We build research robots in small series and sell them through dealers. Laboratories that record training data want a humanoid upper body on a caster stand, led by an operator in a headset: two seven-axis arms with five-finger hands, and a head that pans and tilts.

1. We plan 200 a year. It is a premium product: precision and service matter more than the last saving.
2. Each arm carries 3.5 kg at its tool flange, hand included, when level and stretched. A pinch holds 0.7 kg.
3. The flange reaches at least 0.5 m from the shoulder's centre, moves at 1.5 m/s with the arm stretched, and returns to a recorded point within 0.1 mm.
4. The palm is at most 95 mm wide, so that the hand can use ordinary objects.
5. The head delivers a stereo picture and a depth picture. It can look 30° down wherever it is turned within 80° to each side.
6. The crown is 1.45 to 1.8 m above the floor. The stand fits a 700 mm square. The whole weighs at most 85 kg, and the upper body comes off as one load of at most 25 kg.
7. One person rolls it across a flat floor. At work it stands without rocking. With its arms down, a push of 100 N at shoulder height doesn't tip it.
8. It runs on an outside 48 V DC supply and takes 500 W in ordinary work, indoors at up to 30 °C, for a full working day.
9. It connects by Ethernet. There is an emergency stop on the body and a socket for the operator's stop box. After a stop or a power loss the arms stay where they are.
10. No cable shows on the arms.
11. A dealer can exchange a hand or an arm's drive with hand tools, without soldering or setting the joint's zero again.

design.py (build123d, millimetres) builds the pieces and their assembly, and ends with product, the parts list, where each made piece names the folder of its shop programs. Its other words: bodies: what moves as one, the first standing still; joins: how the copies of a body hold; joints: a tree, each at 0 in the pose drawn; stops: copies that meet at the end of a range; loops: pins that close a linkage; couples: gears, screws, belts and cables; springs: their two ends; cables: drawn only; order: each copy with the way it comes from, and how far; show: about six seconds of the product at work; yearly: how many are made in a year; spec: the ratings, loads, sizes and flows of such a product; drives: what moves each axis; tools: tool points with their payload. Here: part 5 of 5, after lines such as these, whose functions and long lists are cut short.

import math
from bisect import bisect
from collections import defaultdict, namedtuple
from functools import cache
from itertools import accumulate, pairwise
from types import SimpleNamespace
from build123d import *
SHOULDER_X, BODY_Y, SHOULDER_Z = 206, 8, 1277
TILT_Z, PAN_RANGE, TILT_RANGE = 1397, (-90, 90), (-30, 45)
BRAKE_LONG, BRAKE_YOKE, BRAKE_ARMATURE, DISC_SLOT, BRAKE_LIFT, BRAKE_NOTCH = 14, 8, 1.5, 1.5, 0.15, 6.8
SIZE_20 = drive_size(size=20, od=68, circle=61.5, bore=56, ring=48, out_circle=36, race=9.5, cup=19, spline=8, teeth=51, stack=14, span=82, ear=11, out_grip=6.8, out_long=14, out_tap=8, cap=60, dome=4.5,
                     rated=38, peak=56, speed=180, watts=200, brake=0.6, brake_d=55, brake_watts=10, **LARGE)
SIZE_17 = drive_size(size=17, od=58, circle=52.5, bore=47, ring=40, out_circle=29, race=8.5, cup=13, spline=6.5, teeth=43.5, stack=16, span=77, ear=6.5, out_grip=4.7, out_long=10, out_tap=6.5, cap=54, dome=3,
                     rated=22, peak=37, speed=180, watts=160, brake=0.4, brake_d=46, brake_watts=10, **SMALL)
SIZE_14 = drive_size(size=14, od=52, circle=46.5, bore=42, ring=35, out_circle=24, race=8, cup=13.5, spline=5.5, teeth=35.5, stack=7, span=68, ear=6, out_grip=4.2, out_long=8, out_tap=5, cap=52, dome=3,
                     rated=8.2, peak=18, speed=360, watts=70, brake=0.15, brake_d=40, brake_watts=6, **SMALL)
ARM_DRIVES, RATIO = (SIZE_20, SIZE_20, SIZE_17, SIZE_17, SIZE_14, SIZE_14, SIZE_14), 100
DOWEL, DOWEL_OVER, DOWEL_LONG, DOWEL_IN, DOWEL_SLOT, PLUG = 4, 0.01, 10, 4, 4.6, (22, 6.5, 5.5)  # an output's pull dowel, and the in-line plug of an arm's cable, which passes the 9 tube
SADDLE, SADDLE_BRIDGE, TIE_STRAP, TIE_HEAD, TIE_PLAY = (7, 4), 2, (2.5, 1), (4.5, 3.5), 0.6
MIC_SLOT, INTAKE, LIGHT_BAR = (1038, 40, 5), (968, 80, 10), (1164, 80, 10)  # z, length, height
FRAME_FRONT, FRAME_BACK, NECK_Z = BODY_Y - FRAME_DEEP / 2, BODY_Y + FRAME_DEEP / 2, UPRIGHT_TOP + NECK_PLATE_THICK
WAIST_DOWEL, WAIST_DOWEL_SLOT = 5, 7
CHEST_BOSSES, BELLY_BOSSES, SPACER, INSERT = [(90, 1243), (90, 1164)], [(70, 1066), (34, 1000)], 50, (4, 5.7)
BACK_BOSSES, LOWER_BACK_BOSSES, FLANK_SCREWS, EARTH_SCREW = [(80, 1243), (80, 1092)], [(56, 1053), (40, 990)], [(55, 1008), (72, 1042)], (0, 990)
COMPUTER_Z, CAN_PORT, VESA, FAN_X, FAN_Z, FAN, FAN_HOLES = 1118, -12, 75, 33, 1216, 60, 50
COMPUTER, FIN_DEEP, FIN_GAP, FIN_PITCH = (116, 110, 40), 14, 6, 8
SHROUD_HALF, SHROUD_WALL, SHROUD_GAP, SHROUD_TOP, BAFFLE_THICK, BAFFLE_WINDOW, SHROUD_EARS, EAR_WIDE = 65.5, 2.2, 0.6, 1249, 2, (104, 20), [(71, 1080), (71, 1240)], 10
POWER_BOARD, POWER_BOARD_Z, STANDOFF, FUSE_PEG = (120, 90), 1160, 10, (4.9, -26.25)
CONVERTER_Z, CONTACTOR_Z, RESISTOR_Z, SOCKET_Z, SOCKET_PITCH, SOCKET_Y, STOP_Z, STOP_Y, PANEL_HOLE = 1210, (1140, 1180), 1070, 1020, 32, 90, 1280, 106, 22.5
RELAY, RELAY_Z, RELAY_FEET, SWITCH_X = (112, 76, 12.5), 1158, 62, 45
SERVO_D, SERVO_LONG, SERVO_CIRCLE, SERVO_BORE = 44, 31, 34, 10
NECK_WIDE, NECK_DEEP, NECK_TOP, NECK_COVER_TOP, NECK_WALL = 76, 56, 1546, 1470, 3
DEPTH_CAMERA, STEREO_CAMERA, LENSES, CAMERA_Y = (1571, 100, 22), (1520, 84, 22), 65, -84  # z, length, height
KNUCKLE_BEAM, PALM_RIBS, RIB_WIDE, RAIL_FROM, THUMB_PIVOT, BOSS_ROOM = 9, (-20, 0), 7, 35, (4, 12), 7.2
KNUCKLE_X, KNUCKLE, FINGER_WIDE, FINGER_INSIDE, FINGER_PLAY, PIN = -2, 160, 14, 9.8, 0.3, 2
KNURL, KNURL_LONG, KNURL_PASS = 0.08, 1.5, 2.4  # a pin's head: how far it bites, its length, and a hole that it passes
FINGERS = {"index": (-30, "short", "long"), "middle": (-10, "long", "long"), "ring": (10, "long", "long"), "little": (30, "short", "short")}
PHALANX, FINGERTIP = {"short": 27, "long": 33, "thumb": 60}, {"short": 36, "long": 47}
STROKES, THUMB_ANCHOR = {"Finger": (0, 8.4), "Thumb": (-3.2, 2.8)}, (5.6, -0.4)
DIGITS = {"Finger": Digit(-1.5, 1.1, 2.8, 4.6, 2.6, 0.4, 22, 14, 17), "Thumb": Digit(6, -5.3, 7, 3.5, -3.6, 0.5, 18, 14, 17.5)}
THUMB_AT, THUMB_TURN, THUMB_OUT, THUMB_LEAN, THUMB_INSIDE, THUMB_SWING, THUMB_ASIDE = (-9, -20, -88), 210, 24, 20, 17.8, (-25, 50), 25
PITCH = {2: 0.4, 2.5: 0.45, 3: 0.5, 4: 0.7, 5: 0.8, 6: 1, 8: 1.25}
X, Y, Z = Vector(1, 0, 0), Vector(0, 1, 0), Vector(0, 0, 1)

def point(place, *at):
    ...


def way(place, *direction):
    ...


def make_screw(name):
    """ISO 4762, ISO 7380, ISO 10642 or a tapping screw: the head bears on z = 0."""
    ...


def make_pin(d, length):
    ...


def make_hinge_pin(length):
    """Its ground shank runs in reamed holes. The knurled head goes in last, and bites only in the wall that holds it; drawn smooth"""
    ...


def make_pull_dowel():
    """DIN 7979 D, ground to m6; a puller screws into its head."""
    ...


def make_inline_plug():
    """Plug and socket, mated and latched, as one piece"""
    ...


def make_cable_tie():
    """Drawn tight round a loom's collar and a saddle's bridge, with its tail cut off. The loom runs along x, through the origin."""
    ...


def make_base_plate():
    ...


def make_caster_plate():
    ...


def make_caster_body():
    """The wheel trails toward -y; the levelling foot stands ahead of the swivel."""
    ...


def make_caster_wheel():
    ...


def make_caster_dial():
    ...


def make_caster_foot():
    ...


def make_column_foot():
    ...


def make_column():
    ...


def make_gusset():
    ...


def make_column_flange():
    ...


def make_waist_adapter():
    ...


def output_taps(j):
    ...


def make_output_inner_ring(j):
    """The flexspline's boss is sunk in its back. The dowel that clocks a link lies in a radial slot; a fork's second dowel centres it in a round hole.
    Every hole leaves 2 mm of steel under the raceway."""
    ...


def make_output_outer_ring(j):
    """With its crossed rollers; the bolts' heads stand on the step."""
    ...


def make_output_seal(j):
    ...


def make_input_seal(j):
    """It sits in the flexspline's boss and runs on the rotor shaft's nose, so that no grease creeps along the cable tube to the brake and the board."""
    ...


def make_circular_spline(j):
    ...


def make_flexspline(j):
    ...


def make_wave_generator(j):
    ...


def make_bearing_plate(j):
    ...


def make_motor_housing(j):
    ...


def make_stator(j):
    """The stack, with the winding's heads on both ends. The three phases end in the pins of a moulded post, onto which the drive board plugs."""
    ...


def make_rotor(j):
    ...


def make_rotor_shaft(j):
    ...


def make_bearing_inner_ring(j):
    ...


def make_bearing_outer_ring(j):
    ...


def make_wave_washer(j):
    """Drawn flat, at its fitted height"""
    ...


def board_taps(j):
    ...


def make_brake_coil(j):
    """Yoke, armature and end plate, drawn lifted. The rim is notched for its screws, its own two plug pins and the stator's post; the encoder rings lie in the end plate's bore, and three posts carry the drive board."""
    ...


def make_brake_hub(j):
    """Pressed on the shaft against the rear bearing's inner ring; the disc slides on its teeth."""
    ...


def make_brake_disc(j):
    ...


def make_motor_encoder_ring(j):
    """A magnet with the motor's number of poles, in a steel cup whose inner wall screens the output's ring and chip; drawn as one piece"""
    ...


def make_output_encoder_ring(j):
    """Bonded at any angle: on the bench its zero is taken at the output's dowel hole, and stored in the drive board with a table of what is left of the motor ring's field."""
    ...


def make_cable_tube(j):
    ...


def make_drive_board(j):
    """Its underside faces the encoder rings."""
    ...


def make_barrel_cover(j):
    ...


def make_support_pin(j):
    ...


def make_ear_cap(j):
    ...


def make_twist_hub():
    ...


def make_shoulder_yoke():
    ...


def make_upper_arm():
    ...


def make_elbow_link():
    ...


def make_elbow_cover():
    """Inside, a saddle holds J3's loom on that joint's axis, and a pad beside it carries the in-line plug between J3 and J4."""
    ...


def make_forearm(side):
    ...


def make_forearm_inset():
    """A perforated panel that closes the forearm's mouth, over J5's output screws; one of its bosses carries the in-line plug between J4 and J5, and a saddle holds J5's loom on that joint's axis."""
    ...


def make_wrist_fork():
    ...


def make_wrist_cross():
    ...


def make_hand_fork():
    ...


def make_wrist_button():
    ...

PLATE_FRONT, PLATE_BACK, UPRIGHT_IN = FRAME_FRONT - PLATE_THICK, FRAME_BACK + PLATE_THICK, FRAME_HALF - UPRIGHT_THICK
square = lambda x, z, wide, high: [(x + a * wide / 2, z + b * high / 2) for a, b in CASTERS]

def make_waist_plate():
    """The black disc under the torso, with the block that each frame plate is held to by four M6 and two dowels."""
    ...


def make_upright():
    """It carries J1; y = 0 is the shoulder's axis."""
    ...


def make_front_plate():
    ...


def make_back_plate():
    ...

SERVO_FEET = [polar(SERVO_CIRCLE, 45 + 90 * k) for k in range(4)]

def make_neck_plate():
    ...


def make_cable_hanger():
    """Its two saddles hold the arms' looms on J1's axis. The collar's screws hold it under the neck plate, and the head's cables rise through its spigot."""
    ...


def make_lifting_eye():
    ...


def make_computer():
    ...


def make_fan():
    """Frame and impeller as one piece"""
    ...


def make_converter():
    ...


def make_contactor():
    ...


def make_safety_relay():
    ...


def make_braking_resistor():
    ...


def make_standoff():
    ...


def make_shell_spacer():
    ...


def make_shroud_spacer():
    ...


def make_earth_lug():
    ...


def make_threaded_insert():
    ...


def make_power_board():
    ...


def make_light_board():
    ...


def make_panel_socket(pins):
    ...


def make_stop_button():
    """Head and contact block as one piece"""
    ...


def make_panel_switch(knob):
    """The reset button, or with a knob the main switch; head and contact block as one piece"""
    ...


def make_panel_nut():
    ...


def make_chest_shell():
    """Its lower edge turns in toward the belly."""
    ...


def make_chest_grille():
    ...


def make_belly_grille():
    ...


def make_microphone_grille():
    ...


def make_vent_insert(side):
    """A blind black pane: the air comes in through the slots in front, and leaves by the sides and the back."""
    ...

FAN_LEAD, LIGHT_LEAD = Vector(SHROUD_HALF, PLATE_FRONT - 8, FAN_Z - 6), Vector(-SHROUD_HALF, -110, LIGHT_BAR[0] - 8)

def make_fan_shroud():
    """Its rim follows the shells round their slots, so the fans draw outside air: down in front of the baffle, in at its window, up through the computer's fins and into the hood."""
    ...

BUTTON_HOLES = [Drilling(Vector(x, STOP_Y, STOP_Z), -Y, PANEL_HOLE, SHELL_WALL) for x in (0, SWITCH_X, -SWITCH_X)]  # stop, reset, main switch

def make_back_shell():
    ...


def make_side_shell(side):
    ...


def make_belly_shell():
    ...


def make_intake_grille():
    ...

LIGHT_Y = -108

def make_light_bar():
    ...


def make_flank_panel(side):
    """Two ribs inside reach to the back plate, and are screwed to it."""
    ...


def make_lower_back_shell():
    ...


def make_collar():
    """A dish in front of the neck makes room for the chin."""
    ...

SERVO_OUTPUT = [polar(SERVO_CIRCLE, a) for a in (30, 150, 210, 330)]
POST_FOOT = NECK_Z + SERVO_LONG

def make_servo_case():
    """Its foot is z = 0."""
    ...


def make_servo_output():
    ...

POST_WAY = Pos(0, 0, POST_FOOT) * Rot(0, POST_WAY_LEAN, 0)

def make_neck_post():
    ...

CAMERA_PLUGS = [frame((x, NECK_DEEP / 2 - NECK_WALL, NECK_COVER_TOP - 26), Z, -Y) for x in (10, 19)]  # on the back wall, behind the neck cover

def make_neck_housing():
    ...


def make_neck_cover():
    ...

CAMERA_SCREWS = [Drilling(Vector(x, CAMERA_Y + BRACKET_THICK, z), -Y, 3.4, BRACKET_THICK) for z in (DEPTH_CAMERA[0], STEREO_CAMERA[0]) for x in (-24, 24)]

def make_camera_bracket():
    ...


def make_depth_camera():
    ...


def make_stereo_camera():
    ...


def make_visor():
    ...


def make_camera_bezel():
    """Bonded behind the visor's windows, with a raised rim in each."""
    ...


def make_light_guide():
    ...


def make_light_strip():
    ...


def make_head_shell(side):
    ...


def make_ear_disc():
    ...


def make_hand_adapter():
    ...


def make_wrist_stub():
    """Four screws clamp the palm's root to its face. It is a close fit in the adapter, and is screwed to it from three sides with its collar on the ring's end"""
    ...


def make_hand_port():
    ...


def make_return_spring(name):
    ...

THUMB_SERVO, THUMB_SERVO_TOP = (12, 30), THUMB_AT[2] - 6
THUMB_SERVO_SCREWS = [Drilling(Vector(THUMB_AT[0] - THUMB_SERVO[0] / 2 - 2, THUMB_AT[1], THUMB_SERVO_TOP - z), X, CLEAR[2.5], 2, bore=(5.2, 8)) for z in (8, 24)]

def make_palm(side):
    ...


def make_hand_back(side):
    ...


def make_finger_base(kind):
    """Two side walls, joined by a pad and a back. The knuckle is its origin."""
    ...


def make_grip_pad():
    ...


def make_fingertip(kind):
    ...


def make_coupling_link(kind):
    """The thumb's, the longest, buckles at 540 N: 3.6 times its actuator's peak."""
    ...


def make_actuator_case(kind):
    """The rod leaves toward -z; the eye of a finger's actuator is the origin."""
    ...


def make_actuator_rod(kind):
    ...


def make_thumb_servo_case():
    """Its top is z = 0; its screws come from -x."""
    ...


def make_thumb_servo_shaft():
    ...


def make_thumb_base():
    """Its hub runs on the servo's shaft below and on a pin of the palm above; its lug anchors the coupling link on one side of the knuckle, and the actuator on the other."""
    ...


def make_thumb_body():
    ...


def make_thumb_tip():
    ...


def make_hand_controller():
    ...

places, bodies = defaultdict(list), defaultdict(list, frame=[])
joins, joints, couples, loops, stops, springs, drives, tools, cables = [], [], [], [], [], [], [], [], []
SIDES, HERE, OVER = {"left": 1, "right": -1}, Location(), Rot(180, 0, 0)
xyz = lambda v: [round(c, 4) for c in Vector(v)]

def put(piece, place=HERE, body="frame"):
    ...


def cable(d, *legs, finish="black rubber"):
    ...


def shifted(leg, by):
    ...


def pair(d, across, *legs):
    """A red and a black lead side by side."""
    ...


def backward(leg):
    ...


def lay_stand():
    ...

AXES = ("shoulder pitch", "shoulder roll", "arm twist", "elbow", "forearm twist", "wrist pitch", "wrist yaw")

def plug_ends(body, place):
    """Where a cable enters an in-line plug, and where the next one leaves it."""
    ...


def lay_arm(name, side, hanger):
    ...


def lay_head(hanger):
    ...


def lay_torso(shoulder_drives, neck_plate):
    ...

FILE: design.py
def lay_torso_cables():
    top, y = POWER_BOARD_Z + POWER_BOARD[1] / 2, PLATE_BACK + STANDOFF + 6
    foot, lead = top - POWER_BOARD[1], lambda d, *points, finish="black rubber": cable(d, ("frame", HERE, *points), finish=finish)
    pair(3.6, -X, ("frame", HERE, (0, SOCKET_Y - 20, SOCKET_Z + 2, (0, -1, 0)), (0, 61, 1045), (3.6, y, foot + 6, (0, 0, 1))))  # 48 V inlet
    lead(3, (0, SOCKET_Y - 20, SOCKET_Z - 4, (0, -1, 0)), (12, 60, 1008), (23, 58, 995, (0, 0, -1)), (EARTH_SCREW[0] + 11, PLATE_BACK + 2, EARTH_SCREW[1], (-1, 0, 0)), finish="green plastic")  # earth
    lead(3, (SOCKET_PITCH, SOCKET_Y - 20, SOCKET_Z, (0, -1, 0)), (SOCKET_PITCH, 62, 1045), (40, y, foot + 6, (0, 0, 1)), finish="yellow rubber")  # stop box
    for h, (x, z), finish in zip(BUTTON_HOLES, ((1, top - 6), (-10, top - 6), (2, POWER_BOARD_Z - 8)), ("yellow rubber", "blue rubber", "black rubber")):  # stop button, reset button, main switch
        lead(3, (h.at.X, STOP_Y - 30, STOP_Z, (0, -1, 0)), ((h.at.X + x) / 2, y - 2, 1255), (x, y + 22, z + 20), (x, y + 2, z, (0, -1, 0)), finish=finish)
    lead(5, (-SOCKET_PITCH, SOCKET_Y - 20, SOCKET_Z, (0, -1, 0)), (-30, 20, 1025), (-30, -44, 1038), (-36, -54, COMPUTER_Z - 50, (0, 0, 1)), finish="blue rubber")  # network
    first, second = CONTACTOR_Z
    through_plate = lambda x: [(x, y, foot + 6, (0, 0, -1)), (x, 52, 1100, (0, -1, 0))]
    for points in ([*through_plate(-14), (-8, 28, first - 17, (0, 0, 1))], [(-8, 28, first + 17), (-8, 28, second - 17)], [*through_plate(-21), (28, 26, 1112), (34, 26, first + 10), (24, 26, second, (-1, 0, 0))]):
        lead(3.6, *points, finish="red plastic")  # the contactors' poles, in series
    lead(2.4, (-17.5, y + 2, POWER_BOARD_Z + 1.5, (0, 1, 0)), (-24, y + 18, 1135), (-27, y + 6, 1106), (-27, 52, 1100, (0, -1, 0)), (-29, 38, 1122), (-32, 36, 1158), (-24, 36, second - 10, (1, 0, 0)), finish="red plastic")  # precharge, from between them
    for x, z in zip((-33, -39), CONTACTOR_Z):  # each one's coil and mirror contact
        lead(3, *through_plate(x), (x - 2, 30, z - 18), (-24, 24, z, (1, 0, 0)))
    lead(3, *through_plate(20), (20, 42, RESISTOR_Z + 11, (0, 0, -1)))  # braking resistor
    pair(1.2, X, ("frame", HERE, *through_plate(46), (28, 42, RESISTOR_Z + 11, (0, 0, -1))))  # its thermal switch
    for x, z, to in ((-44, POWER_BOARD_Z - 9, -20), (-32, POWER_BOARD_Z - 1.5, 0), (-44, POWER_BOARD_Z + 12, 20)):  # the safety relay's inputs, what feeds its contacts, and what they switch
        lead(4, (x, y + 2, z, (0, 1, 0)), (x + 24, y + 26, z), (50, y + 22, z), (78, 52, z, (0, -1, 0)), (UPRIGHT_IN - RELAY[2], BODY_Y + 20, RELAY_Z + to, (1, 0, 0)), finish="yellow rubber")
    pair(1.2, Y, ("frame", HERE, (UPRIGHT_IN - RELAY[2], BODY_Y - 20, RELAY_Z - 40, (-1, 0, 0)), (50, -14, 1070), (24, -36, 1038, (0, -1, 0)), (16, -54, COMPUTER_Z - 50, (0, 0, 1))))  # it tells the computer of a stop
    lead(4, (20, y, top - 6, (0, 0, 1)), (50, y + 4, top + 14), (80, 52, top + 10, (0, -1, 0)), (60, 34, 1222), (37, 34, 1222, (-1, 0, 0)))  # converter
    lead(4, (57, y, 1140, (1, 0, 0)), (80, 50, 1125, (0, -1, 0)), (40, 0, 1060), (20, -36, 1040, (0, -1, 0)), (12, -54, COMPUTER_Z - 50, (0, 0, 1)))  # computer, 24 V
    for side in (1, -1):
        pair(1.2, Z * side, ("frame", HERE, (side * 57, y, 1171.25, (side, 0, 0)), (side * 80, 50, 1185, (0, -1, 0)), (side * 84, -36, 1205, (0, -1, 0)), (side * (SHROUD_HALF + 2), FAN_LEAD.Y, FAN_LEAD.Z, (-side, 0, 0)), (side * (FAN_X + FAN / 2), FAN_LEAD.Y, FAN_LEAD.Z, (-side, 0, 0))))  # fan
    pair(1.2, -Z, ("frame", HERE, (-57, y, 1150.25, (-1, 0, 0)), (-80, 50, 1140, (0, -1, 0)), (-76, -36, 1135, (0, -1, 0)), (-78, -84, 1148), (*LIGHT_LEAD, (1, 0, 0)), (-42, LIGHT_Y + 8, LIGHT_LEAD.Z + 2), (-24, LIGHT_Y + 1.6, LIGHT_BAR[0] - 3, (0, -1, 0))))  # light bar
    # Up the neck in a braided sleeve: tilt servo, light and both cameras. It twists along the pan axis, from the torso up, and bends beside the tilt axis
    up, neck_front = (0, 0, 1), BODY_Y - NECK_DEEP / 2
    from_board = lambda x: ("frame", HERE, (x, y, top - 6, up), (x, 58, 1266))
    from_computer = lambda x: ("frame", HERE, (x, -54, COMPUTER_Z - 50, (0, 0, -1)), (x - 6, -36, 1040, (0, 1, 0)), (x + 9, -5, 1090), (x + 9, -5, 1230))
    neck = [("frame", HERE, (0, BODY_Y, 1296, up), (0, BODY_Y, NECK_Z, up)), ("neck", Pos(0, BODY_Y, 0), (0, 0, POST_FOOT - 4, up), (*point(POST_WAY, 0, 0, 20), tuple(way(POST_WAY, Z)))),
            ("head", HERE, (14, BODY_Y + 4, TILT_Z), (20, BODY_Y + 10, 1420), (10, BODY_Y + 6, 1440))]
    lane = lambda dx, dy: [shifted(leg, Vector(dx, dy, 0)) for leg in neck]
    window = lambda x: [(x, BODY_Y + 4, 1505), (x, neck_front, NECK_TOP - 14, (0, -1, 0))]
    at_pan = lambda x: ("frame", HERE, (x, BODY_Y + 29, 1312, up), (x, BODY_Y + 29, 1324, up), (x * 0.75, BODY_Y + 21.2, 1336))
    cable(3, from_board(-20), at_pan(-8))
    cable(2, ("frame", HERE, (CAN_PORT, -54, COMPUTER_Z - 50, (0, 0, -1)), (CAN_PORT, -36, 1040, (0, 1, 0)), (CAN_PORT, -8, 1090), (CAN_PORT, -8, 1230), (8, BODY_Y + 22, 1290)), at_pan(8), finish="green rubber")
    cable(2.5, backward(at_pan(0)), ("frame", HERE, (-1.4, BODY_Y + 15, 1282)), *lane(-1.4, -1.4),
          ("head", HERE, (-4, BODY_Y + 4, 1456, (-1, 0, 0)), (-20, BODY_Y, TILT_Z + SERVO_D / 2, (0, 0, -1))))  # from the pan servo on to the tilt servo
    pair(1, X, from_board(-31.25), *lane(-1.4, 1.4), ("head", HERE, *window(-6), (-8, -36, 1560), (-6, 6, 1598), (0, 23.5, 1613.5)))  # light strip
    # Each camera's cable is in two lengths. The long one is threaded up through pan servo and post by its slim in-line plug, before the other cables; the short one comes with the camera's USB-C plug
    for place, port, dy, x, bend, z in zip(CAMERA_PLUGS, (36, 32), (1.4, -1.4), (0, 6), (1560, 1524), (DEPTH_CAMERA[0], STEREO_CAMERA[0])):
        below, above = plug_ends("head", Pos(0, BODY_Y, 0) * place)
        cable(2.8, from_computer(port), ("frame", HERE, (1.4, BODY_Y + dy, SHOULDER_Z - 5, up)), *lane(1.4, dy)[:2], ("head", HERE, (15.4, BODY_Y + 4 + dy, TILT_Z), (place.position.X, BODY_Y + 16, 1416)), below)
        cable(2.8, above, ("head", HERE, *window(x), (x, -58, bend), (0, CAMERA_Y, z, (0, -1, 0))))


# Supply rails
#   48 V, 20 A: outside supply > power inlet > 30 A fuse on the power board > two contactors in series > a 10 A fuse and a plug for each arm (the computer holds an arm to 8 A) > J1's board
#     > board to board through the tubes, on two 5.5 A contacts (in an in-line plug three of 3 A) and two 0.5 mm2 cores a pole > tool socket > hand controller
#     The first contactor precharges this rail through a 10 ohm PTC, which also feeds the waking boards; the power board lets the second close only above 34 V
#   48 V safe line, 1 A: behind both contactors > 2 A fuse > a contact of the safety relay > each drive board's signal plug, where it feeds the brake and enables the gate driver
#   24 V, 6 A: 5 A fuse ahead of the contactors > main switch > converter > power board > computer (3 A); through a contact of the safety relay pan servo > tilt servo (2 A);
#     behind a 1.1 A fuse two fans, light board, light strip, the safety relay and, through its third contact, the contactors' coils
#   5 V from the computer's USB ports: depth camera and stereo camera, each by its own cable up the neck, with an in-line plug behind the neck cover
#   Earth: the inlet's third pole > a lug with its own screw on the back plate
# Three CAN buses leave the computer: one to each J1 board and on in the arm's cable, one to the neck servos; the computer, the hand controllers and the tilt servo hold the end resistors
# An arm's cable has four power cores, a twisted pair and the safe line. Within one link it is a flat bundle in a braided sleeve, tied down beside each plug; drawn by its thickness
# Across a joint its cores are torsion-rated robot wire (0.05 strands in thin ETFE), with no sleeve, jacket or tie along the free stretch, and untwisted at the middle of the joint's range
#   A glue-lined shrink collar gathers them at each end of that stretch, under the cable tie or shrunk as a flat elbow at a board's plugs or in a groove, so no twist reaches a crimp
#   Between its collars a loom has 2 of slack at J1, J3 and J5, and 0.5 in a barrel; beyond them it is sleeved. Collars and sleeves are left out
# Each drive board feeds its own motor (three plug pins) and brake (two; lifted at 48 V, one after another, and held at half of it), and reads its two encoder rings
# The hand controller feeds four finger actuators, the thumb's actuator and its servo, and reads their position sensors and the wrist button; each actuator has four cores, drawn as two
# The stop button and the outside stop box lie in series in both channels of the safety relay. If either is pressed or unplugged, arms, hands and neck lose their supply, and the safe line's drop closes
#   every brake and shuts every bridge, whatever the motors feed back; the computer stays on and is told. Only the reset button starts it again, and only if both contactors' mirror contacts have closed and the safe line is dead
# Nothing passes the open contactors, so a bridged relay contact still ends in dead drives and closed brakes; the boards then report that the safe line didn't fall before the rail, and the computer doesn't start again
# The chopper on the power board switches the braking resistor across the arms' rail above 58 V; the resistor's thermal switch lies in the safety relay's supply
stand_steps, cable_hanger = lay_stand(), put("Cable hanger")
arms = [lay_arm(name, side, cable_hanger) for name, side in SIDES.items()]
neck_plate_steps, head_steps = lay_head(cable_hanger)
torso_steps, back_steps = lay_torso([s for shoulder, _ in arms for s in shoulder], neck_plate_steps)
order = [*stand_steps, *torso_steps, *head_steps, *(s for _, steps in arms for s in steps), *back_steps]
lay_torso_cables()


# ---------------------------------------------------------------- What is made, and what is bought

SILVER, BLACK, WHITE, CYAN = "#c4c3d0 paint", "#242426 paint", "#f0f0f0 paint", "#3cc8f0 plastic"
pieces = {}


def made(material, finish, *names):
    pieces.update({name: {"folder": name.lower().replace(",", "").replace(" ", "_"), "material": material, "finish": finish} for name in names})


def bought(name, what, material, finish, grams, threads=()):
    pieces[name] = {"bought": what, "material": material, "finish": finish, "grams": grams, **({"threads": list(threads)} if threads else {})}


def thread(d, at, along, long, male=False, pitch=None):
    return {"male": male, "d": d, "pitch": pitch or PITCH[d], "from": xyz(at), "to": xyz(Vector(at) + Vector(along) * long)}


both_hands = lambda *names: [f"{name}, {side}" for name in names for side in SIDES]
made("mild steel S235", SILVER, "Base plate", "Column foot", "Column", "Gusset", "Column flange")
made("aluminium 6061-T6", SILVER, "Waist adapter")
made("aluminium 6061-T6", "black anodised aluminium", "Waist plate")
made("aluminium 6061-T6", "aluminium", "Upright", "Front plate", "Back plate", "Neck plate", "Twist hub", "Hand adapter", "Wrist stub")
made("aluminium 5052-H32", "aluminium", "Camera bracket")
made("aluminium A356", SILVER, "Shoulder yoke", "Upper arm", "Elbow link", *both_hands("Forearm"), "Wrist fork", "Wrist cross", "Hand fork")
made("aluminium A356", BLACK, "Neck post")
made("PC-ABS V0", SILVER, "Chest shell", "Belly shell", "Back shell", "Lower back shell", *both_hands("Head shell"))
made("PC", "#1c1c1e plastic", "Visor")
made("PA12", CYAN, "Light guide")
made("PA12", SILVER, *both_hands("Side shell", "Palm"), "Ear disc", "Elbow cover", "Thumb base", "Thumb body")
made("PA12", BLACK, "Chest grille", "Belly grille", "Microphone grille", "Intake grille", *both_hands("Vent insert"), "Collar", "Neck housing", "Neck cover", "Camera bezel", "Forearm inset")
made("PA12", "#454546 paint", *both_hands("Flank panel"))
made("PC-ABS V0", "black plastic", "Fan shroud")
made("PA12", WHITE, *both_hands("Hand back"))
made("PA12", "#d8d8da paint", "Thumb tip", *(f"{piece}, {kind}" for piece in ("Finger base", "Fingertip") for kind in FINGERTIP))
made("PA12", CYAN, "Light bar")
made("PA12", "black plastic", "Cable hanger")
made("stainless steel 304", "stainless steel", *(f"Coupling link, {kind}" for kind in PHALANX))
made("spring steel", "steel", *(f"{name} spring" for name in DIGITS))
made("rubber NBR", "white rubber", "Grip pad")
made("FR4", "green", "Drive board, large", "Drive board, small", "Power board", "Light board")
for j, (reducer, stator, rotor, brake) in ((SIZE_20, (420, 100, 35, 150)), (SIZE_17, (250, 86, 23, 115)), (SIZE_14, (200, 46, 12, 78))):  # grams
    n = j.size
    made("aluminium 6061-T6", "aluminium", f"Motor housing {n}", f"Bearing plate {n}", f"Barrel cover {n}", f"Cable tube {n}")
    made("steel C45", "steel", f"Rotor shaft {n}", f"Support pin {n}")
    made("PA12", SILVER, f"Ear cap {n}")
    unit = f"strain wave reducer size {n}, {RATIO}:1, short cup, hollow unit with input seal and sealed crossed-roller output bearing {j.ring}x{j.od}"
    bought(f"Output bearing outer ring {n}", unit, "bearing steel 100Cr6", "steel", round(0.42 * reducer))
    bought(f"Output bearing inner ring {n}", unit, "bearing steel 100Cr6", "steel", round(0.22 * reducer), [thread(h.d, h.at, h.along, h.depth) for h in output_taps(j)])
    bought(f"Output lip seal {n}", unit, "rubber NBR", "black rubber", 1)
    bought(f"Input lip seal {n}", unit, "rubber NBR", "black rubber", 1)
    bought(f"Circular spline {n}", unit, "ductile iron", "steel", round(0.2 * reducer))
    bought(f"Flexspline {n}", unit, "alloy steel 42CrMo4", "steel", round(0.06 * reducer))
    bought(f"Wave generator {n}", unit, "bearing steel 100Cr6", "steel", round(0.1 * reducer))
    bought(f"Stator {n}", f"frameless motor {j.motor}x{j.stack}, 48 V {j.watts} W: stator with three plug pins of 6 A", "copper", "copper", stator)
    bought(f"Rotor {n}", f"frameless motor {j.motor}x{j.stack}, 48 V {j.watts} W: magnet rotor", "steel", "blackened steel", rotor)
    holding = f"slim spring-applied holding brake {j.brake_d}x{BRAKE_LONG}, {j.brake} N m, with two plug pins; 48 V {j.brake_watts} W to lift, {j.brake_watts / 4:g} W to hold"
    bought(f"Brake coil {n}", holding, "steel", "blackened steel", round(0.97 * brake), [thread(h.d, h.at, h.along, h.depth) for h in board_taps(j)])
    bought(f"Brake disc {n}", holding, "steel", "blackened steel", round(0.03 * brake))
    bought(f"Brake hub {n}", f"splined hub for a holding brake, bore {j.shaft_end}", "steel", "steel", round(j.shaft / 3.5))
    bought(f"Motor encoder ring {n}", f"multi-pole magnetic encoder ring {j.shaft + 9} mm in its screening cup", "steel", "blackened steel", round(j.shaft / 5))
    bought(f"Output encoder ring {n}", f"absolute magnetic encoder ring {j.shaft + 2} mm", "steel", "blackened steel", 1)
for j, number, grams in ((SIZE_20, 6705, 3.5), (SIZE_14, 6702, 1.7)):
    for part in ("inner", "outer"):
        bought(f"Bearing {part} ring, {j.family}", f"ball bearing {number}-2RS {j.shaft}x{j.bearing}x{j.bearing_wide}", "bearing steel 100Cr6", "steel", grams)
    bought(f"Wave washer, {j.family}", f"wave spring washer for bearing {number}, 1.6 free", "spring steel", "blackened steel", 0.2)
for part, material, finish, grams in (("plate", "steel", "blackened steel", 190), ("body", "aluminium", "#d9d9d9 paint", 330), ("wheel", "PA6", "#2c2c2c plastic", 55), ("dial", "PA6", "#b8642d plastic", 20), ("foot", "rubber", "grey rubber", 60)):
    bought(f"Caster {part}", "levelling caster size 60, 250 kg, with its foot screwed up", material, finish, grams)  # the dial runs the foot down to park; drawn fixed
bought("Pull dowel", f"pull dowel DIN 7979 D {DOWEL}x{DOWEL_LONG}, with inside thread", "steel", "steel", 0.8)
bought("In-line plug", "keyed and latching miniature in-line plug with its socket, 12 contacts of 3 A, three of them a pole", "PA6", "black plastic", 2)
bought("Cable tie", f"cable tie {TIE_STRAP[0]}x100", "PA6", "black plastic", 0.1)
bought("Camera plug", "keyed and latching miniature in-line plug with its socket, shielded, for USB 3", "PA6", "black plastic", 2)
bought("Lifting eye", "lifting eye M6 with long collar", "steel", "blackened steel", 18, [thread(6, (0, 0, 0), -Z, 8, True)])
bought("Computer", "control computer 24 V 65 W with three CAN ports", "aluminium", "dark grey paint", 620, [thread(4, (x, y, 0), Z, 7) for x, y in square(0, 0, VESA, VESA)])
bought("Fan", "fan 60x15, 24 V 2 W", "PBT", "black plastic", 32)
bought("Converter", "DC-DC converter 48 V to 24 V 150 W", "aluminium", "aluminium", 170)
bought("Contactor", "safety contactor 60 V 40 A with mirror contact, coil 24 V", "PA6", "black plastic", 130)
bought("Safety relay", "safety relay 24 V: two channels, monitored reset, three safe contacts 6 A and one signal contact", "PA6", "yellow plastic", 150)
bought("Braking resistor", "braking resistor 10 ohm 50 W with thermal switch 90 C", "aluminium", "gold anodised aluminium", 55)
for name, long in (("Standoff", STANDOFF), ("Shell spacer", SPACER), ("Shroud spacer", COMPUTER[2])):
    bought(name, f"hexagon spacer M3x{long}, male and female", "brass", "brass", long / 5, [thread(3, (0, 0, 0), -Z, 4, True), thread(3, (0, 0, long), -Z, 6)])
bought("Earth lug", "crimp ring terminal M3, 2.5 mm2, with toothed face", "copper", "nickel", 0.8)
bought("Threaded insert", "knurled heat-set insert M3x5.7", "brass", "brass", 0.3, [thread(3, (0, 0, 0), -Z, INSERT[1])])
for name, what in (("Power inlet", "panel plug M22, 3 poles, 60 V 40 A"), ("Network socket", "panel socket M22, 8 poles, Ethernet"), ("Stop box socket", "panel socket M22, 4 poles")):
    bought(name, what, "brass", "nickel", 25, [thread(22, (0, 0, 0), -Z, 12, True, 1)])
bought("Stop button", "emergency stop button 22 mm, two contacts", "PA6", "red plastic", 35, [thread(22, (0, 0, 0), -Z, 12, True, 1)])
for name, what, finish in (("Reset button", "push button 22 mm, one contact", "blue plastic"), ("Main switch", "rotary switch 22 mm, 60 V 6 A", "black plastic")):
    bought(name, what, "PA6", finish, 25, [thread(22, (0, 0, 0), -Z, 12, True, 1)])
bought("Panel nut", "panel nut M22x1", "brass", "nickel", 6, [thread(22, (0, 0, 0), Z, 4, False, 1)])
neck_servo = "geared servo actuator 44 mm with 10 mm hollow shaft, 24 V 30 W, 50:1, 2 N m, with driver and absolute encoder"
bought("Neck servo case", neck_servo, "aluminium", "black anodised aluminium", 135, [thread(3, p, Z, 7) for p in SERVO_FEET])
bought("Neck servo output", neck_servo, "aluminium", "black anodised aluminium", 35, [thread(3, p + Z * SERVO_LONG, -Z, 6.5) for p in SERVO_OUTPUT])
for name, what, grams in (("Depth camera", "depth camera, USB 5 V 3 W", 90), ("Stereo camera", "full-HD stereo camera, USB 5 V 2 W", 60)):
    bought(name, what, "aluminium", "#1a1a1c plastic", grams, [thread(3, (h.at.X, 0, 0), Z, 6) for h in CAMERA_SCREWS[:2]])
bought("Light strip", "flexible LED strip 3 mm, blue, 24 V 2 W, self-adhesive", "silicone", "white rubber", 4)
bought("Wrist button", "push button 10 mm for hand guiding", "stainless steel", "stainless steel", 3)
bought("Hand port", "round service socket 6 mm with dust cap", "stainless steel", "stainless steel", 4)
bought("Hand controller", "hand controller module, 48 V in, six axes, CAN", "FR4", "green plastic", 6)
for kind, (back, out) in STROKES.items():
    for part, grams in (("case", 17), ("rod", 3)):
        bought(f"{kind} actuator {part}", f"micro servo screw actuator 10 mm, 100 N, stroke {out - back:g}, with potentiometer", "aluminium", "aluminium", grams)
thumb_servo = "micro gear servo 12 mm, 0.4 N m, with ball-raced output and potentiometer"
bought("Thumb servo case", thumb_servo, "aluminium", "aluminium", 20, [thread(2.5, (-THUMB_SERVO[0] / 2, 0, h.at.Z - THUMB_SERVO_TOP), X, 5) for h in THUMB_SERVO_SCREWS])
bought("Thumb servo shaft", thumb_servo, "steel", "steel", 2)
for name in (name for name in places if name.startswith("Pin ")):
    d, long = map(int, name[4:].split("x"))
    bought(name, f"hinge pin {d}x{long} for plastics, hardened, shank ground to f8, knurled over its last {KNURL_LONG if d == PIN else 6} mm only", "stainless steel 420", "stainless steel", round(d * d * long / 160, 2))
pieces.update({name: {"bought": "ISO2338 " + name[6:]} for name in places if name.startswith("Dowel ")})
pieces.update({name: {"bought": name[6:]} for name in places if name.startswith("Screw ")})  # each machine screw has a nylon locking patch


def posture(seconds, arm, grip, pan, tilt):
    """Both arms move alike. arm: its seven axes; grip: the fingers' stroke, the thumb's, and its swing."""
    hand = {**{f"{finger} finger curl": grip[0] for finger in FINGERS}, "thumb curl": grip[1], "thumb swing": grip[2]}
    return {"move": {**{f"{side} {joint}": value for side in SIDES for joint, value in {**dict(zip(AXES, arm)), **hand}.items()}, "neck pan": pan, "neck tilt": tilt}, "seconds": seconds}


REACH, LIFT, POUR, REST = (40, -8, -18, 10, 0, -15, 0), (55, 12, -8, 28, -80, 15, 25), (50, 5, -14, 15, 60, -15, -20), (0,) * 7
OPEN, PINCH = (0, -2.8, THUMB_ASIDE), (4.3, -0.26, 0)
SHOW = [posture(1.3, REACH, OPEN, 0, 25), posture(0.7, REACH, PINCH, 0, 25), posture(1.4, LIFT, PINCH, 35, 0), posture(1.4, POUR, PINCH, -35, 20), posture(0.7, REACH, OPEN, 0, 25), posture(1.1, REST, (0, 0, 0), 0, 0)]


def copies(piece, shape):
    return [place * shape for place in places[piece]]


if __name__ == "__main__":
    assembly = Compound(children=[
        *copies("Base plate", make_base_plate()),  # Base plate
        *copies("Caster plate", make_caster_plate()),  # Caster plate
        *copies("Caster body", make_caster_body()),  # Caster body
        *copies("Caster dial", make_caster_dial()),  # Caster dial
        *copies("Caster foot", make_caster_foot()),  # Caster foot
        *copies("Caster wheel", make_caster_wheel()),  # Caster wheel
        *copies("Column foot", make_column_foot()),  # Column foot
        *copies("Column", make_column()),  # Column
        *copies("Column flange", make_column_flange()),  # Column flange
        *copies("Gusset", make_gusset()),  # Gusset
        *copies("Waist adapter", make_waist_adapter()),  # Waist adapter
        *copies("Shoulder yoke", make_shoulder_yoke()),  # Shoulder yoke
        *copies("Upper arm", make_upper_arm()),  # Upper arm
        *copies("Elbow link", make_elbow_link()),  # Elbow link
        *copies("Forearm, left", make_forearm(1)),  # Forearm, left
        *copies("Wrist fork", make_wrist_fork()),  # Wrist fork
        *copies("Wrist cross", make_wrist_cross()),  # Wrist cross
        *copies("Hand fork", make_hand_fork()),  # Hand fork
        *copies("Motor housing 20", make_motor_housing(SIZE_20)),  # Motor housing 20
        *copies("Stator 20", make_stator(SIZE_20)),  # Stator 20
        *copies("Bearing plate 20", make_bearing_plate(SIZE_20)),  # Bearing plate 20
        *copies("Rotor shaft 20", make_rotor_shaft(SIZE_20)),  # Rotor shaft 20
        *copies("Rotor 20", make_rotor(SIZE_20)),  # Rotor 20
        *copies("Output bearing inner ring 20", make_output_inner_ring(SIZE_20)),  # Output bearing inner ring 20
        *copies("Flexspline 20", make_flexspline(SIZE_20)),  # Flexspline 20
        *copies("Wave generator 20", make_wave_generator(SIZE_20)),  # Wave generator 20

        *copies("Output bearing outer ring 20", make_output_outer_ring(SIZE_20)),  # Output bearing outer ring 20
        *copies("Output lip seal 20", make_output_seal(SIZE_20)),  # Output lip seal 20
        *copies("Input lip seal 20", make_input_seal(SIZE_20)),  # Input lip seal 20
        *copies("Circular spline 20", make_circular_spline(SIZE_20)),  # Circular spline 20
        *copies("Bearing outer ring, large", make_bearing_outer_ring(SIZE_20)),  # Bearing outer ring, large
        *copies("Bearing inner ring, large", make_bearing_inner_ring(SIZE_20)),  # Bearing inner ring, large
        *copies("Cable tube 20", make_cable_tube(SIZE_20)),  # Cable tube 20
        *copies("Brake disc 20", make_brake_disc(SIZE_20)),  # Brake disc 20
        *copies("Brake hub 20", make_brake_hub(SIZE_20)),  # Brake hub 20
        *copies("Motor encoder ring 20", make_motor_encoder_ring(SIZE_20)),  # Motor encoder ring 20
        *copies("Output encoder ring 20", make_output_encoder_ring(SIZE_20)),  # Output encoder ring 20
        *copies("Wave washer, large", make_wave_washer(SIZE_20)),  # Wave washer, large
        *copies("Brake coil 20", make_brake_coil(SIZE_20)),  # Brake coil 20
        *copies("Drive board, large", make_drive_board(SIZE_20)),  # Drive board, large
        *copies("Motor housing 17", make_motor_housing(SIZE_17)),  # Motor housing 17
        *copies("Stator 17", make_stator(SIZE_17)),  # Stator 17
        *copies("Bearing plate 17", make_bearing_plate(SIZE_17)),  # Bearing plate 17
        *copies("Rotor shaft 17", make_rotor_shaft(SIZE_17)),  # Rotor shaft 17
        *copies("Rotor 17", make_rotor(SIZE_17)),  # Rotor 17
        *copies("Output bearing inner ring 17", make_output_inner_ring(SIZE_17)),  # Output bearing inner ring 17
        *copies("Flexspline 17", make_flexspline(SIZE_17)),  # Flexspline 17
        *copies("Wave generator 17", make_wave_generator(SIZE_17)),  # Wave generator 17
        *copies("Output bearing outer ring 17", make_output_outer_ring(SIZE_17)),  # Output bearing outer ring 17
        *copies("Output lip seal 17", make_output_seal(SIZE_17)),  # Output lip seal 17
        *copies("Input lip seal 17", make_input_seal(SIZE_17)),  # Input lip seal 17
        *copies("Circular spline 17", make_circular_spline(SIZE_17)),  # Circular spline 17
        *copies("Bearing outer ring, small", make_bearing_outer_ring(SIZE_14)),  # Bearing outer ring, small
        *copies("Bearing inner ring, small", make_bearing_inner_ring(SIZE_14)),  # Bearing inner ring, small
        *copies("Cable tube 17", make_cable_tube(SIZE_17)),  # Cable tube 17
        *copies("Brake disc 17", make_brake_disc(SIZE_17)),  # Brake disc 17
        *copies("Brake hub 17", make_brake_hub(SIZE_17)),  # Brake hub 17
        *copies("Motor encoder ring 17", make_motor_encoder_ring(SIZE_17)),  # Motor encoder ring 17
        *copies("Output encoder ring 17", make_output_encoder_ring(SIZE_17)),  # Output encoder ring 17
        *copies("Wave washer, small", make_wave_washer(SIZE_14)),  # Wave washer, small
        *copies("Brake coil 17", make_brake_coil(SIZE_17)),  # Brake coil 17
        *copies("Drive board, small", make_drive_board(SIZE_14)),  # Drive board, small
        *copies("Motor housing 14", make_motor_housing(SIZE_14)),  # Motor housing 14
        *copies("Stator 14", make_stator(SIZE_14)),  # Stator 14
        *copies("Bearing plate 14", make_bearing_plate(SIZE_14)),  # Bearing plate 14
        *copies("Rotor shaft 14", make_rotor_shaft(SIZE_14)),  # Rotor shaft 14
        *copies("Rotor 14", make_rotor(SIZE_14)),  # Rotor 14
        *copies("Output bearing inner ring 14", make_output_inner_ring(SIZE_14)),  # Output bearing inner ring 14
        *copies("Flexspline 14", make_flexspline(SIZE_14)),  # Flexspline 14
        *copies("Wave generator 14", make_wave_generator(SIZE_14)),  # Wave generator 14
        *copies("Output bearing outer ring 14", make_output_outer_ring(SIZE_14)),  # Output bearing outer ring 14
        *copies("Output lip seal 14", make_output_seal(SIZE_14)),  # Output lip seal 14
        *copies("Input lip seal 14", make_input_seal(SIZE_14)),  # Input lip seal 14
        *copies("Circular spline 14", make_circular_spline(SIZE_14)),  # Circular spline 14
        *copies("Cable tube 14", make_cable_tube(SIZE_14)),  # Cable tube 14
        *copies("Brake disc 14", make_brake_disc(SIZE_14)),  # Brake disc 14
        *copies("Brake hub 14", make_brake_hub(SIZE_14)),  # Brake hub 14
        *copies("Motor encoder ring 14", make_motor_encoder_ring(SIZE_14)),  # Motor encoder ring 14
        *copies("Output encoder ring 14", make_output_encoder_ring(SIZE_14)),  # Output encoder ring 14
        *copies("Brake coil 14", make_brake_coil(SIZE_14)),  # Brake coil 14
        *copies("Barrel cover 20", make_barrel_cover(SIZE_20)),  # Barrel cover 20
        *copies("Support pin 20", make_support_pin(SIZE_20)),  # Support pin 20
        *copies("Ear cap 20", make_ear_cap(SIZE_20)),  # Ear cap 20
        *copies("Pull dowel", make_pull_dowel()),  # Pull dowel
        *copies("Barrel cover 17", make_barrel_cover(SIZE_17)),  # Barrel cover 17
        *copies("Support pin 17", make_support_pin(SIZE_17)),  # Support pin 17
        *copies("Ear cap 17", make_ear_cap(SIZE_17)),  # Ear cap 17
        *copies("Barrel cover 14", make_barrel_cover(SIZE_14)),  # Barrel cover 14
        *copies("Support pin 14", make_support_pin(SIZE_14)),  # Support pin 14
        *copies("Ear cap 14", make_ear_cap(SIZE_14)),  # Ear cap 14
        *copies("Twist hub", make_twist_hub()),  # Twist hub
        *copies("Wrist button", make_wrist_button()),  # Wrist button
        *copies("Elbow cover", make_elbow_cover()),  # Elbow cover
        *copies("Forearm inset", make_forearm_inset()),  # Forearm inset
        *copies("In-line plug", make_inline_plug()),  # In-line plug
        *copies("Cable tie", make_cable_tie()),  # Cable tie
        *copies("Camera plug", make_inline_plug()),  # Camera plug
        *copies("Palm, left", make_palm(1)),  # Palm, left
        *copies("Hand controller", make_hand_controller()),  # Hand controller
        *copies("Thumb servo case", make_thumb_servo_case()),  # Thumb servo case
        *copies("Thumb servo shaft", make_thumb_servo_shaft()),  # Thumb servo shaft
        *copies("Thumb base", make_thumb_base()),  # Thumb base
        *copies("Thumb body", make_thumb_body()),  # Thumb body
        *copies("Thumb tip", make_thumb_tip()),  # Thumb tip
        *copies("Coupling link, thumb", make_coupling_link("thumb")),  # Coupling link, thumb
        *copies("Thumb actuator case", make_actuator_case("Thumb")),  # Thumb actuator case
        *copies("Thumb actuator rod", make_actuator_rod("Thumb")),  # Thumb actuator rod
        *copies("Threaded insert", make_threaded_insert()),  # Threaded insert
        *copies("Finger base, short", make_finger_base("short")),  # Finger base, short
        *copies("Fingertip, long", make_fingertip("long")),  # Fingertip, long
        *copies("Coupling link, short", make_coupling_link("short")),  # Coupling link, short
        *copies("Finger actuator case", make_actuator_case("Finger")),  # Finger actuator case
        *copies("Finger actuator rod", make_actuator_rod("Finger")),  # Finger actuator rod
        *copies("Finger base, long", make_finger_base("long")),  # Finger base, long
        *copies("Coupling link, long", make_coupling_link("long")),  # Coupling link, long
        *copies("Fingertip, short", make_fingertip("short")),  # Fingertip, short
        *copies("Hand back, left", make_hand_back(1)),  # Hand back, left
        *copies("Grip pad", make_grip_pad()),  # Grip pad
        *copies("Finger spring", make_return_spring("Finger")),  # Finger spring
        *copies("Thumb spring", make_return_spring("Thumb")),  # Thumb spring
        *copies("Wrist stub", make_wrist_stub()),  # Wrist stub
        *copies("Hand adapter", make_hand_adapter()),  # Hand adapter
        *copies("Hand port", make_hand_port()),  # Hand port
        *copies("Forearm, right", make_forearm(-1)),  # Forearm, right
        *copies("Palm, right", make_palm(-1)),  # Palm, right
        *copies("Hand back, right", make_hand_back(-1)),  # Hand back, right
        *copies("Neck servo case", make_servo_case()),  # Neck servo case
        *copies("Neck servo output", make_servo_output()),  # Neck servo output
        *copies("Neck plate", make_neck_plate()),  # Neck plate
        *copies("Collar", make_collar()),  # Collar
        *copies("Cable hanger", make_cable_hanger()),  # Cable hanger
        *copies("Camera bracket", make_camera_bracket()),  # Camera bracket
        *copies("Depth camera", make_depth_camera()),  # Depth camera
        *copies("Stereo camera", make_stereo_camera()),  # Stereo camera
        *copies("Head shell, left", make_head_shell(1)),  # Head shell, left
        *copies("Head shell, right", make_head_shell(-1)),  # Head shell, right
        *copies("Light guide", make_light_guide()),  # Light guide
        *copies("Light strip", make_light_strip()),  # Light strip
        *copies("Visor", make_visor()),  # Visor
        *copies("Camera bezel", make_camera_bezel()),  # Camera bezel
        *copies("Ear disc", make_ear_disc()),  # Ear disc
        *copies("Neck post", make_neck_post()),  # Neck post
        *copies("Neck housing", make_neck_housing()),  # Neck housing
        *copies("Neck cover", make_neck_cover()),  # Neck cover
        *copies("Waist plate", make_waist_plate()),  # Waist plate
        *copies("Front plate", make_front_plate()),  # Front plate
        *copies("Upright", make_upright()),  # Upright
        *copies("Computer", make_computer()),  # Computer
        *copies("Fan", make_fan()),  # Fan
        *copies("Shroud spacer", make_shroud_spacer()),  # Shroud spacer
        *copies("Fan shroud", make_fan_shroud()),  # Fan shroud
        *copies("Chest shell", make_chest_shell()),  # Chest shell
        *copies("Belly shell", make_belly_shell()),  # Belly shell
        *copies("Light bar", make_light_bar()),  # Light bar
        *copies("Chest grille", make_chest_grille()),  # Chest grille
        *copies("Vent insert, left", make_vent_insert(1)),  # Vent insert, left
        *copies("Vent insert, right", make_vent_insert(-1)),  # Vent insert, right
        *copies("Belly grille", make_belly_grille()),  # Belly grille
        *copies("Microphone grille", make_microphone_grille()),  # Microphone grille
        *copies("Intake grille", make_intake_grille()),  # Intake grille
        *copies("Light board", make_light_board()),  # Light board
        *copies("Shell spacer", make_shell_spacer()),  # Shell spacer
        *copies("Converter", make_converter()),  # Converter
        *copies("Contactor", make_contactor()),  # Contactor
        *copies("Safety relay", make_safety_relay()),  # Safety relay
        *copies("Braking resistor", make_braking_resistor()),  # Braking resistor
        *copies("Back plate", make_back_plate()),  # Back plate
        *copies("Standoff", make_standoff()),  # Standoff
        *copies("Power board", make_power_board()),  # Power board
        *copies("Earth lug", make_earth_lug()),  # Earth lug
        *copies("Flank panel, left", make_flank_panel(1)),  # Flank panel, left
        *copies("Flank panel, right", make_flank_panel(-1)),  # Flank panel, right
        *copies("Network socket", make_panel_socket(8)),  # Network socket
        *copies("Power inlet", make_panel_socket(3)),  # Power inlet
        *copies("Stop box socket", make_panel_socket(4)),  # Stop box socket
        *copies("Lower back shell", make_lower_back_shell()),  # Lower back shell
        *copies("Panel nut", make_panel_nut()),  # Panel nut
        *copies("Back shell", make_back_shell()),  # Back shell
        *copies("Stop button", make_stop_button()),  # Stop button
        *copies("Reset button", make_panel_switch(False)),  # Reset button
        *copies("Main switch", make_panel_switch(True)),  # Main switch
        *copies("Lifting eye", make_lifting_eye()),  # Lifting eye
        *copies("Side shell, left", make_side_shell(1)),  # Side shell, left
        *copies("Side shell, right", make_side_shell(-1)),  # Side shell, right
        *copies("Pin 2x14", make_hinge_pin(14)),  # Pin 2x14
        *copies("Pin 2x17", make_hinge_pin(17)),  # Pin 2x17
        *copies("Pin 2x22", make_hinge_pin(22)),  # Pin 2x22
        *copies("Pin 2x70", make_hinge_pin(70)),  # Pin 2x70
        *copies("Pin 2x77", make_hinge_pin(77)),  # Pin 2x77
        *copies("Pin 2x8", make_hinge_pin(8)),  # Pin 2x8
        *copies("Pin 2x9", make_hinge_pin(9)),  # Pin 2x9
        *copies("Pin 4x12", make_pin(*THUMB_PIVOT)),  # Pin 4x12
        *copies("Dowel 3x8", make_pin(3, 8)),  # Dowel 3x8
        *copies("Dowel 5x12", make_pin(WAIST_DOWEL, 12)),  # Dowel 5x12
        *copies("Screw ISO10642 M3x10", make_screw("ISO10642 M3x10")),  # Screw ISO10642 M3x10
        *copies("Screw ISO10642 M3x8", make_screw("ISO10642 M3x8")),  # Screw ISO10642 M3x8
        *copies("Screw ISO10642 M4x16", make_screw("ISO10642 M4x16")),  # Screw ISO10642 M4x16
        *copies("Screw ISO4762 M2.5x20", make_screw("ISO4762 M2.5x20")),  # Screw ISO4762 M2.5x20
        *copies("Screw ISO4762 M2.5x25", make_screw("ISO4762 M2.5x25")),  # Screw ISO4762 M2.5x25
        *copies("Screw ISO4762 M2x10", make_screw("ISO4762 M2x10")),  # Screw ISO4762 M2x10
        *copies("Screw ISO4762 M2x5", make_screw("ISO4762 M2x5")),  # Screw ISO4762 M2x5
        *copies("Screw ISO4762 M3x10", make_screw("ISO4762 M3x10")),  # Screw ISO4762 M3x10
        *copies("Screw ISO4762 M3x14", make_screw("ISO4762 M3x14")),  # Screw ISO4762 M3x14
        *copies("Screw ISO4762 M3x16", make_screw("ISO4762 M3x16")),  # Screw ISO4762 M3x16
        *copies("Screw ISO4762 M3x25", make_screw("ISO4762 M3x25")),  # Screw ISO4762 M3x25
        *copies("Screw ISO4762 M3x30", make_screw("ISO4762 M3x30")),  # Screw ISO4762 M3x30
        *copies("Screw ISO4762 M4x10", make_screw("ISO4762 M4x10")),  # Screw ISO4762 M4x10
        *copies("Screw ISO4762 M4x14", make_screw("ISO4762 M4x14")),  # Screw ISO4762 M4x14
        *copies("Screw ISO4762 M4x16", make_screw("ISO4762 M4x16")),  # Screw ISO4762 M4x16
        *copies("Screw ISO4762 M4x20", make_screw("ISO4762 M4x20")),  # Screw ISO4762 M4x20
        *copies("Screw ISO4762 M6x16", make_screw("ISO4762 M6x16")),  # Screw ISO4762 M6x16
        *copies("Screw ISO4762 M6x20", make_screw("ISO4762 M6x20")),  # Screw ISO4762 M6x20
        *copies("Screw ISO4762 M8x30", make_screw("ISO4762 M8x30")),  # Screw ISO4762 M8x30
        *copies("Screw ISO7380 M2.5x6", make_screw("ISO7380 M2.5x6")),  # Screw ISO7380 M2.5x6
        *copies("Screw ISO7380 M2.5x8", make_screw("ISO7380 M2.5x8")),  # Screw ISO7380 M2.5x8
        *copies("Screw ISO7380 M3x10", make_screw("ISO7380 M3x10")),  # Screw ISO7380 M3x10
        *copies("Screw ISO7380 M3x6", make_screw("ISO7380 M3x6")),  # Screw ISO7380 M3x6
        *copies("Screw ISO7380 M3x8", make_screw("ISO7380 M3x8")),  # Screw ISO7380 M3x8
        *copies("Screw ISO7380 M6x12", make_screw("ISO7380 M6x12")),  # Screw ISO7380 M6x12
        *copies("Screw TAPPING 2.2x6.5", make_screw("TAPPING 2.2x6.5")),  # Screw TAPPING 2.2x6.5
        *copies("Screw TAPPING 2.2x9.5", make_screw("TAPPING 2.2x9.5")),  # Screw TAPPING 2.2x9.5
        *copies("Screw TAPPING 2.9x13", make_screw("TAPPING 2.9x13")),  # Screw TAPPING 2.9x13
        *copies("Screw TAPPING 2.9x19", make_screw("TAPPING 2.9x19")),  # Screw TAPPING 2.9x19
        *copies("Screw TAPPING 2.9x9.5", make_screw("TAPPING 2.9x9.5")),  # Screw TAPPING 2.9x9.5
    ])

product = {
    "name": "Humanoid robot upper body with two arms and hands, on a caster stand",
    "yearly": 200,
    "pieces": pieces,
    "bodies": dict(bodies),
    "joins": joins,
    "joints": joints,
    "stops": stops,
    "loops": loops,
    "couples": couples,
    "springs": springs,
    "drives": drives,
    "tools": tools,
    "cables": cables,
    "order": order,
    "show": SHOW,
    # 20 kg of upper body, 1.1 kg of hands, and an estimate of 54 kg for the steel stand
    "spec": {"grams": 75100, "size": [None, None, 1630], "volts": 48, "watts": 500},
}
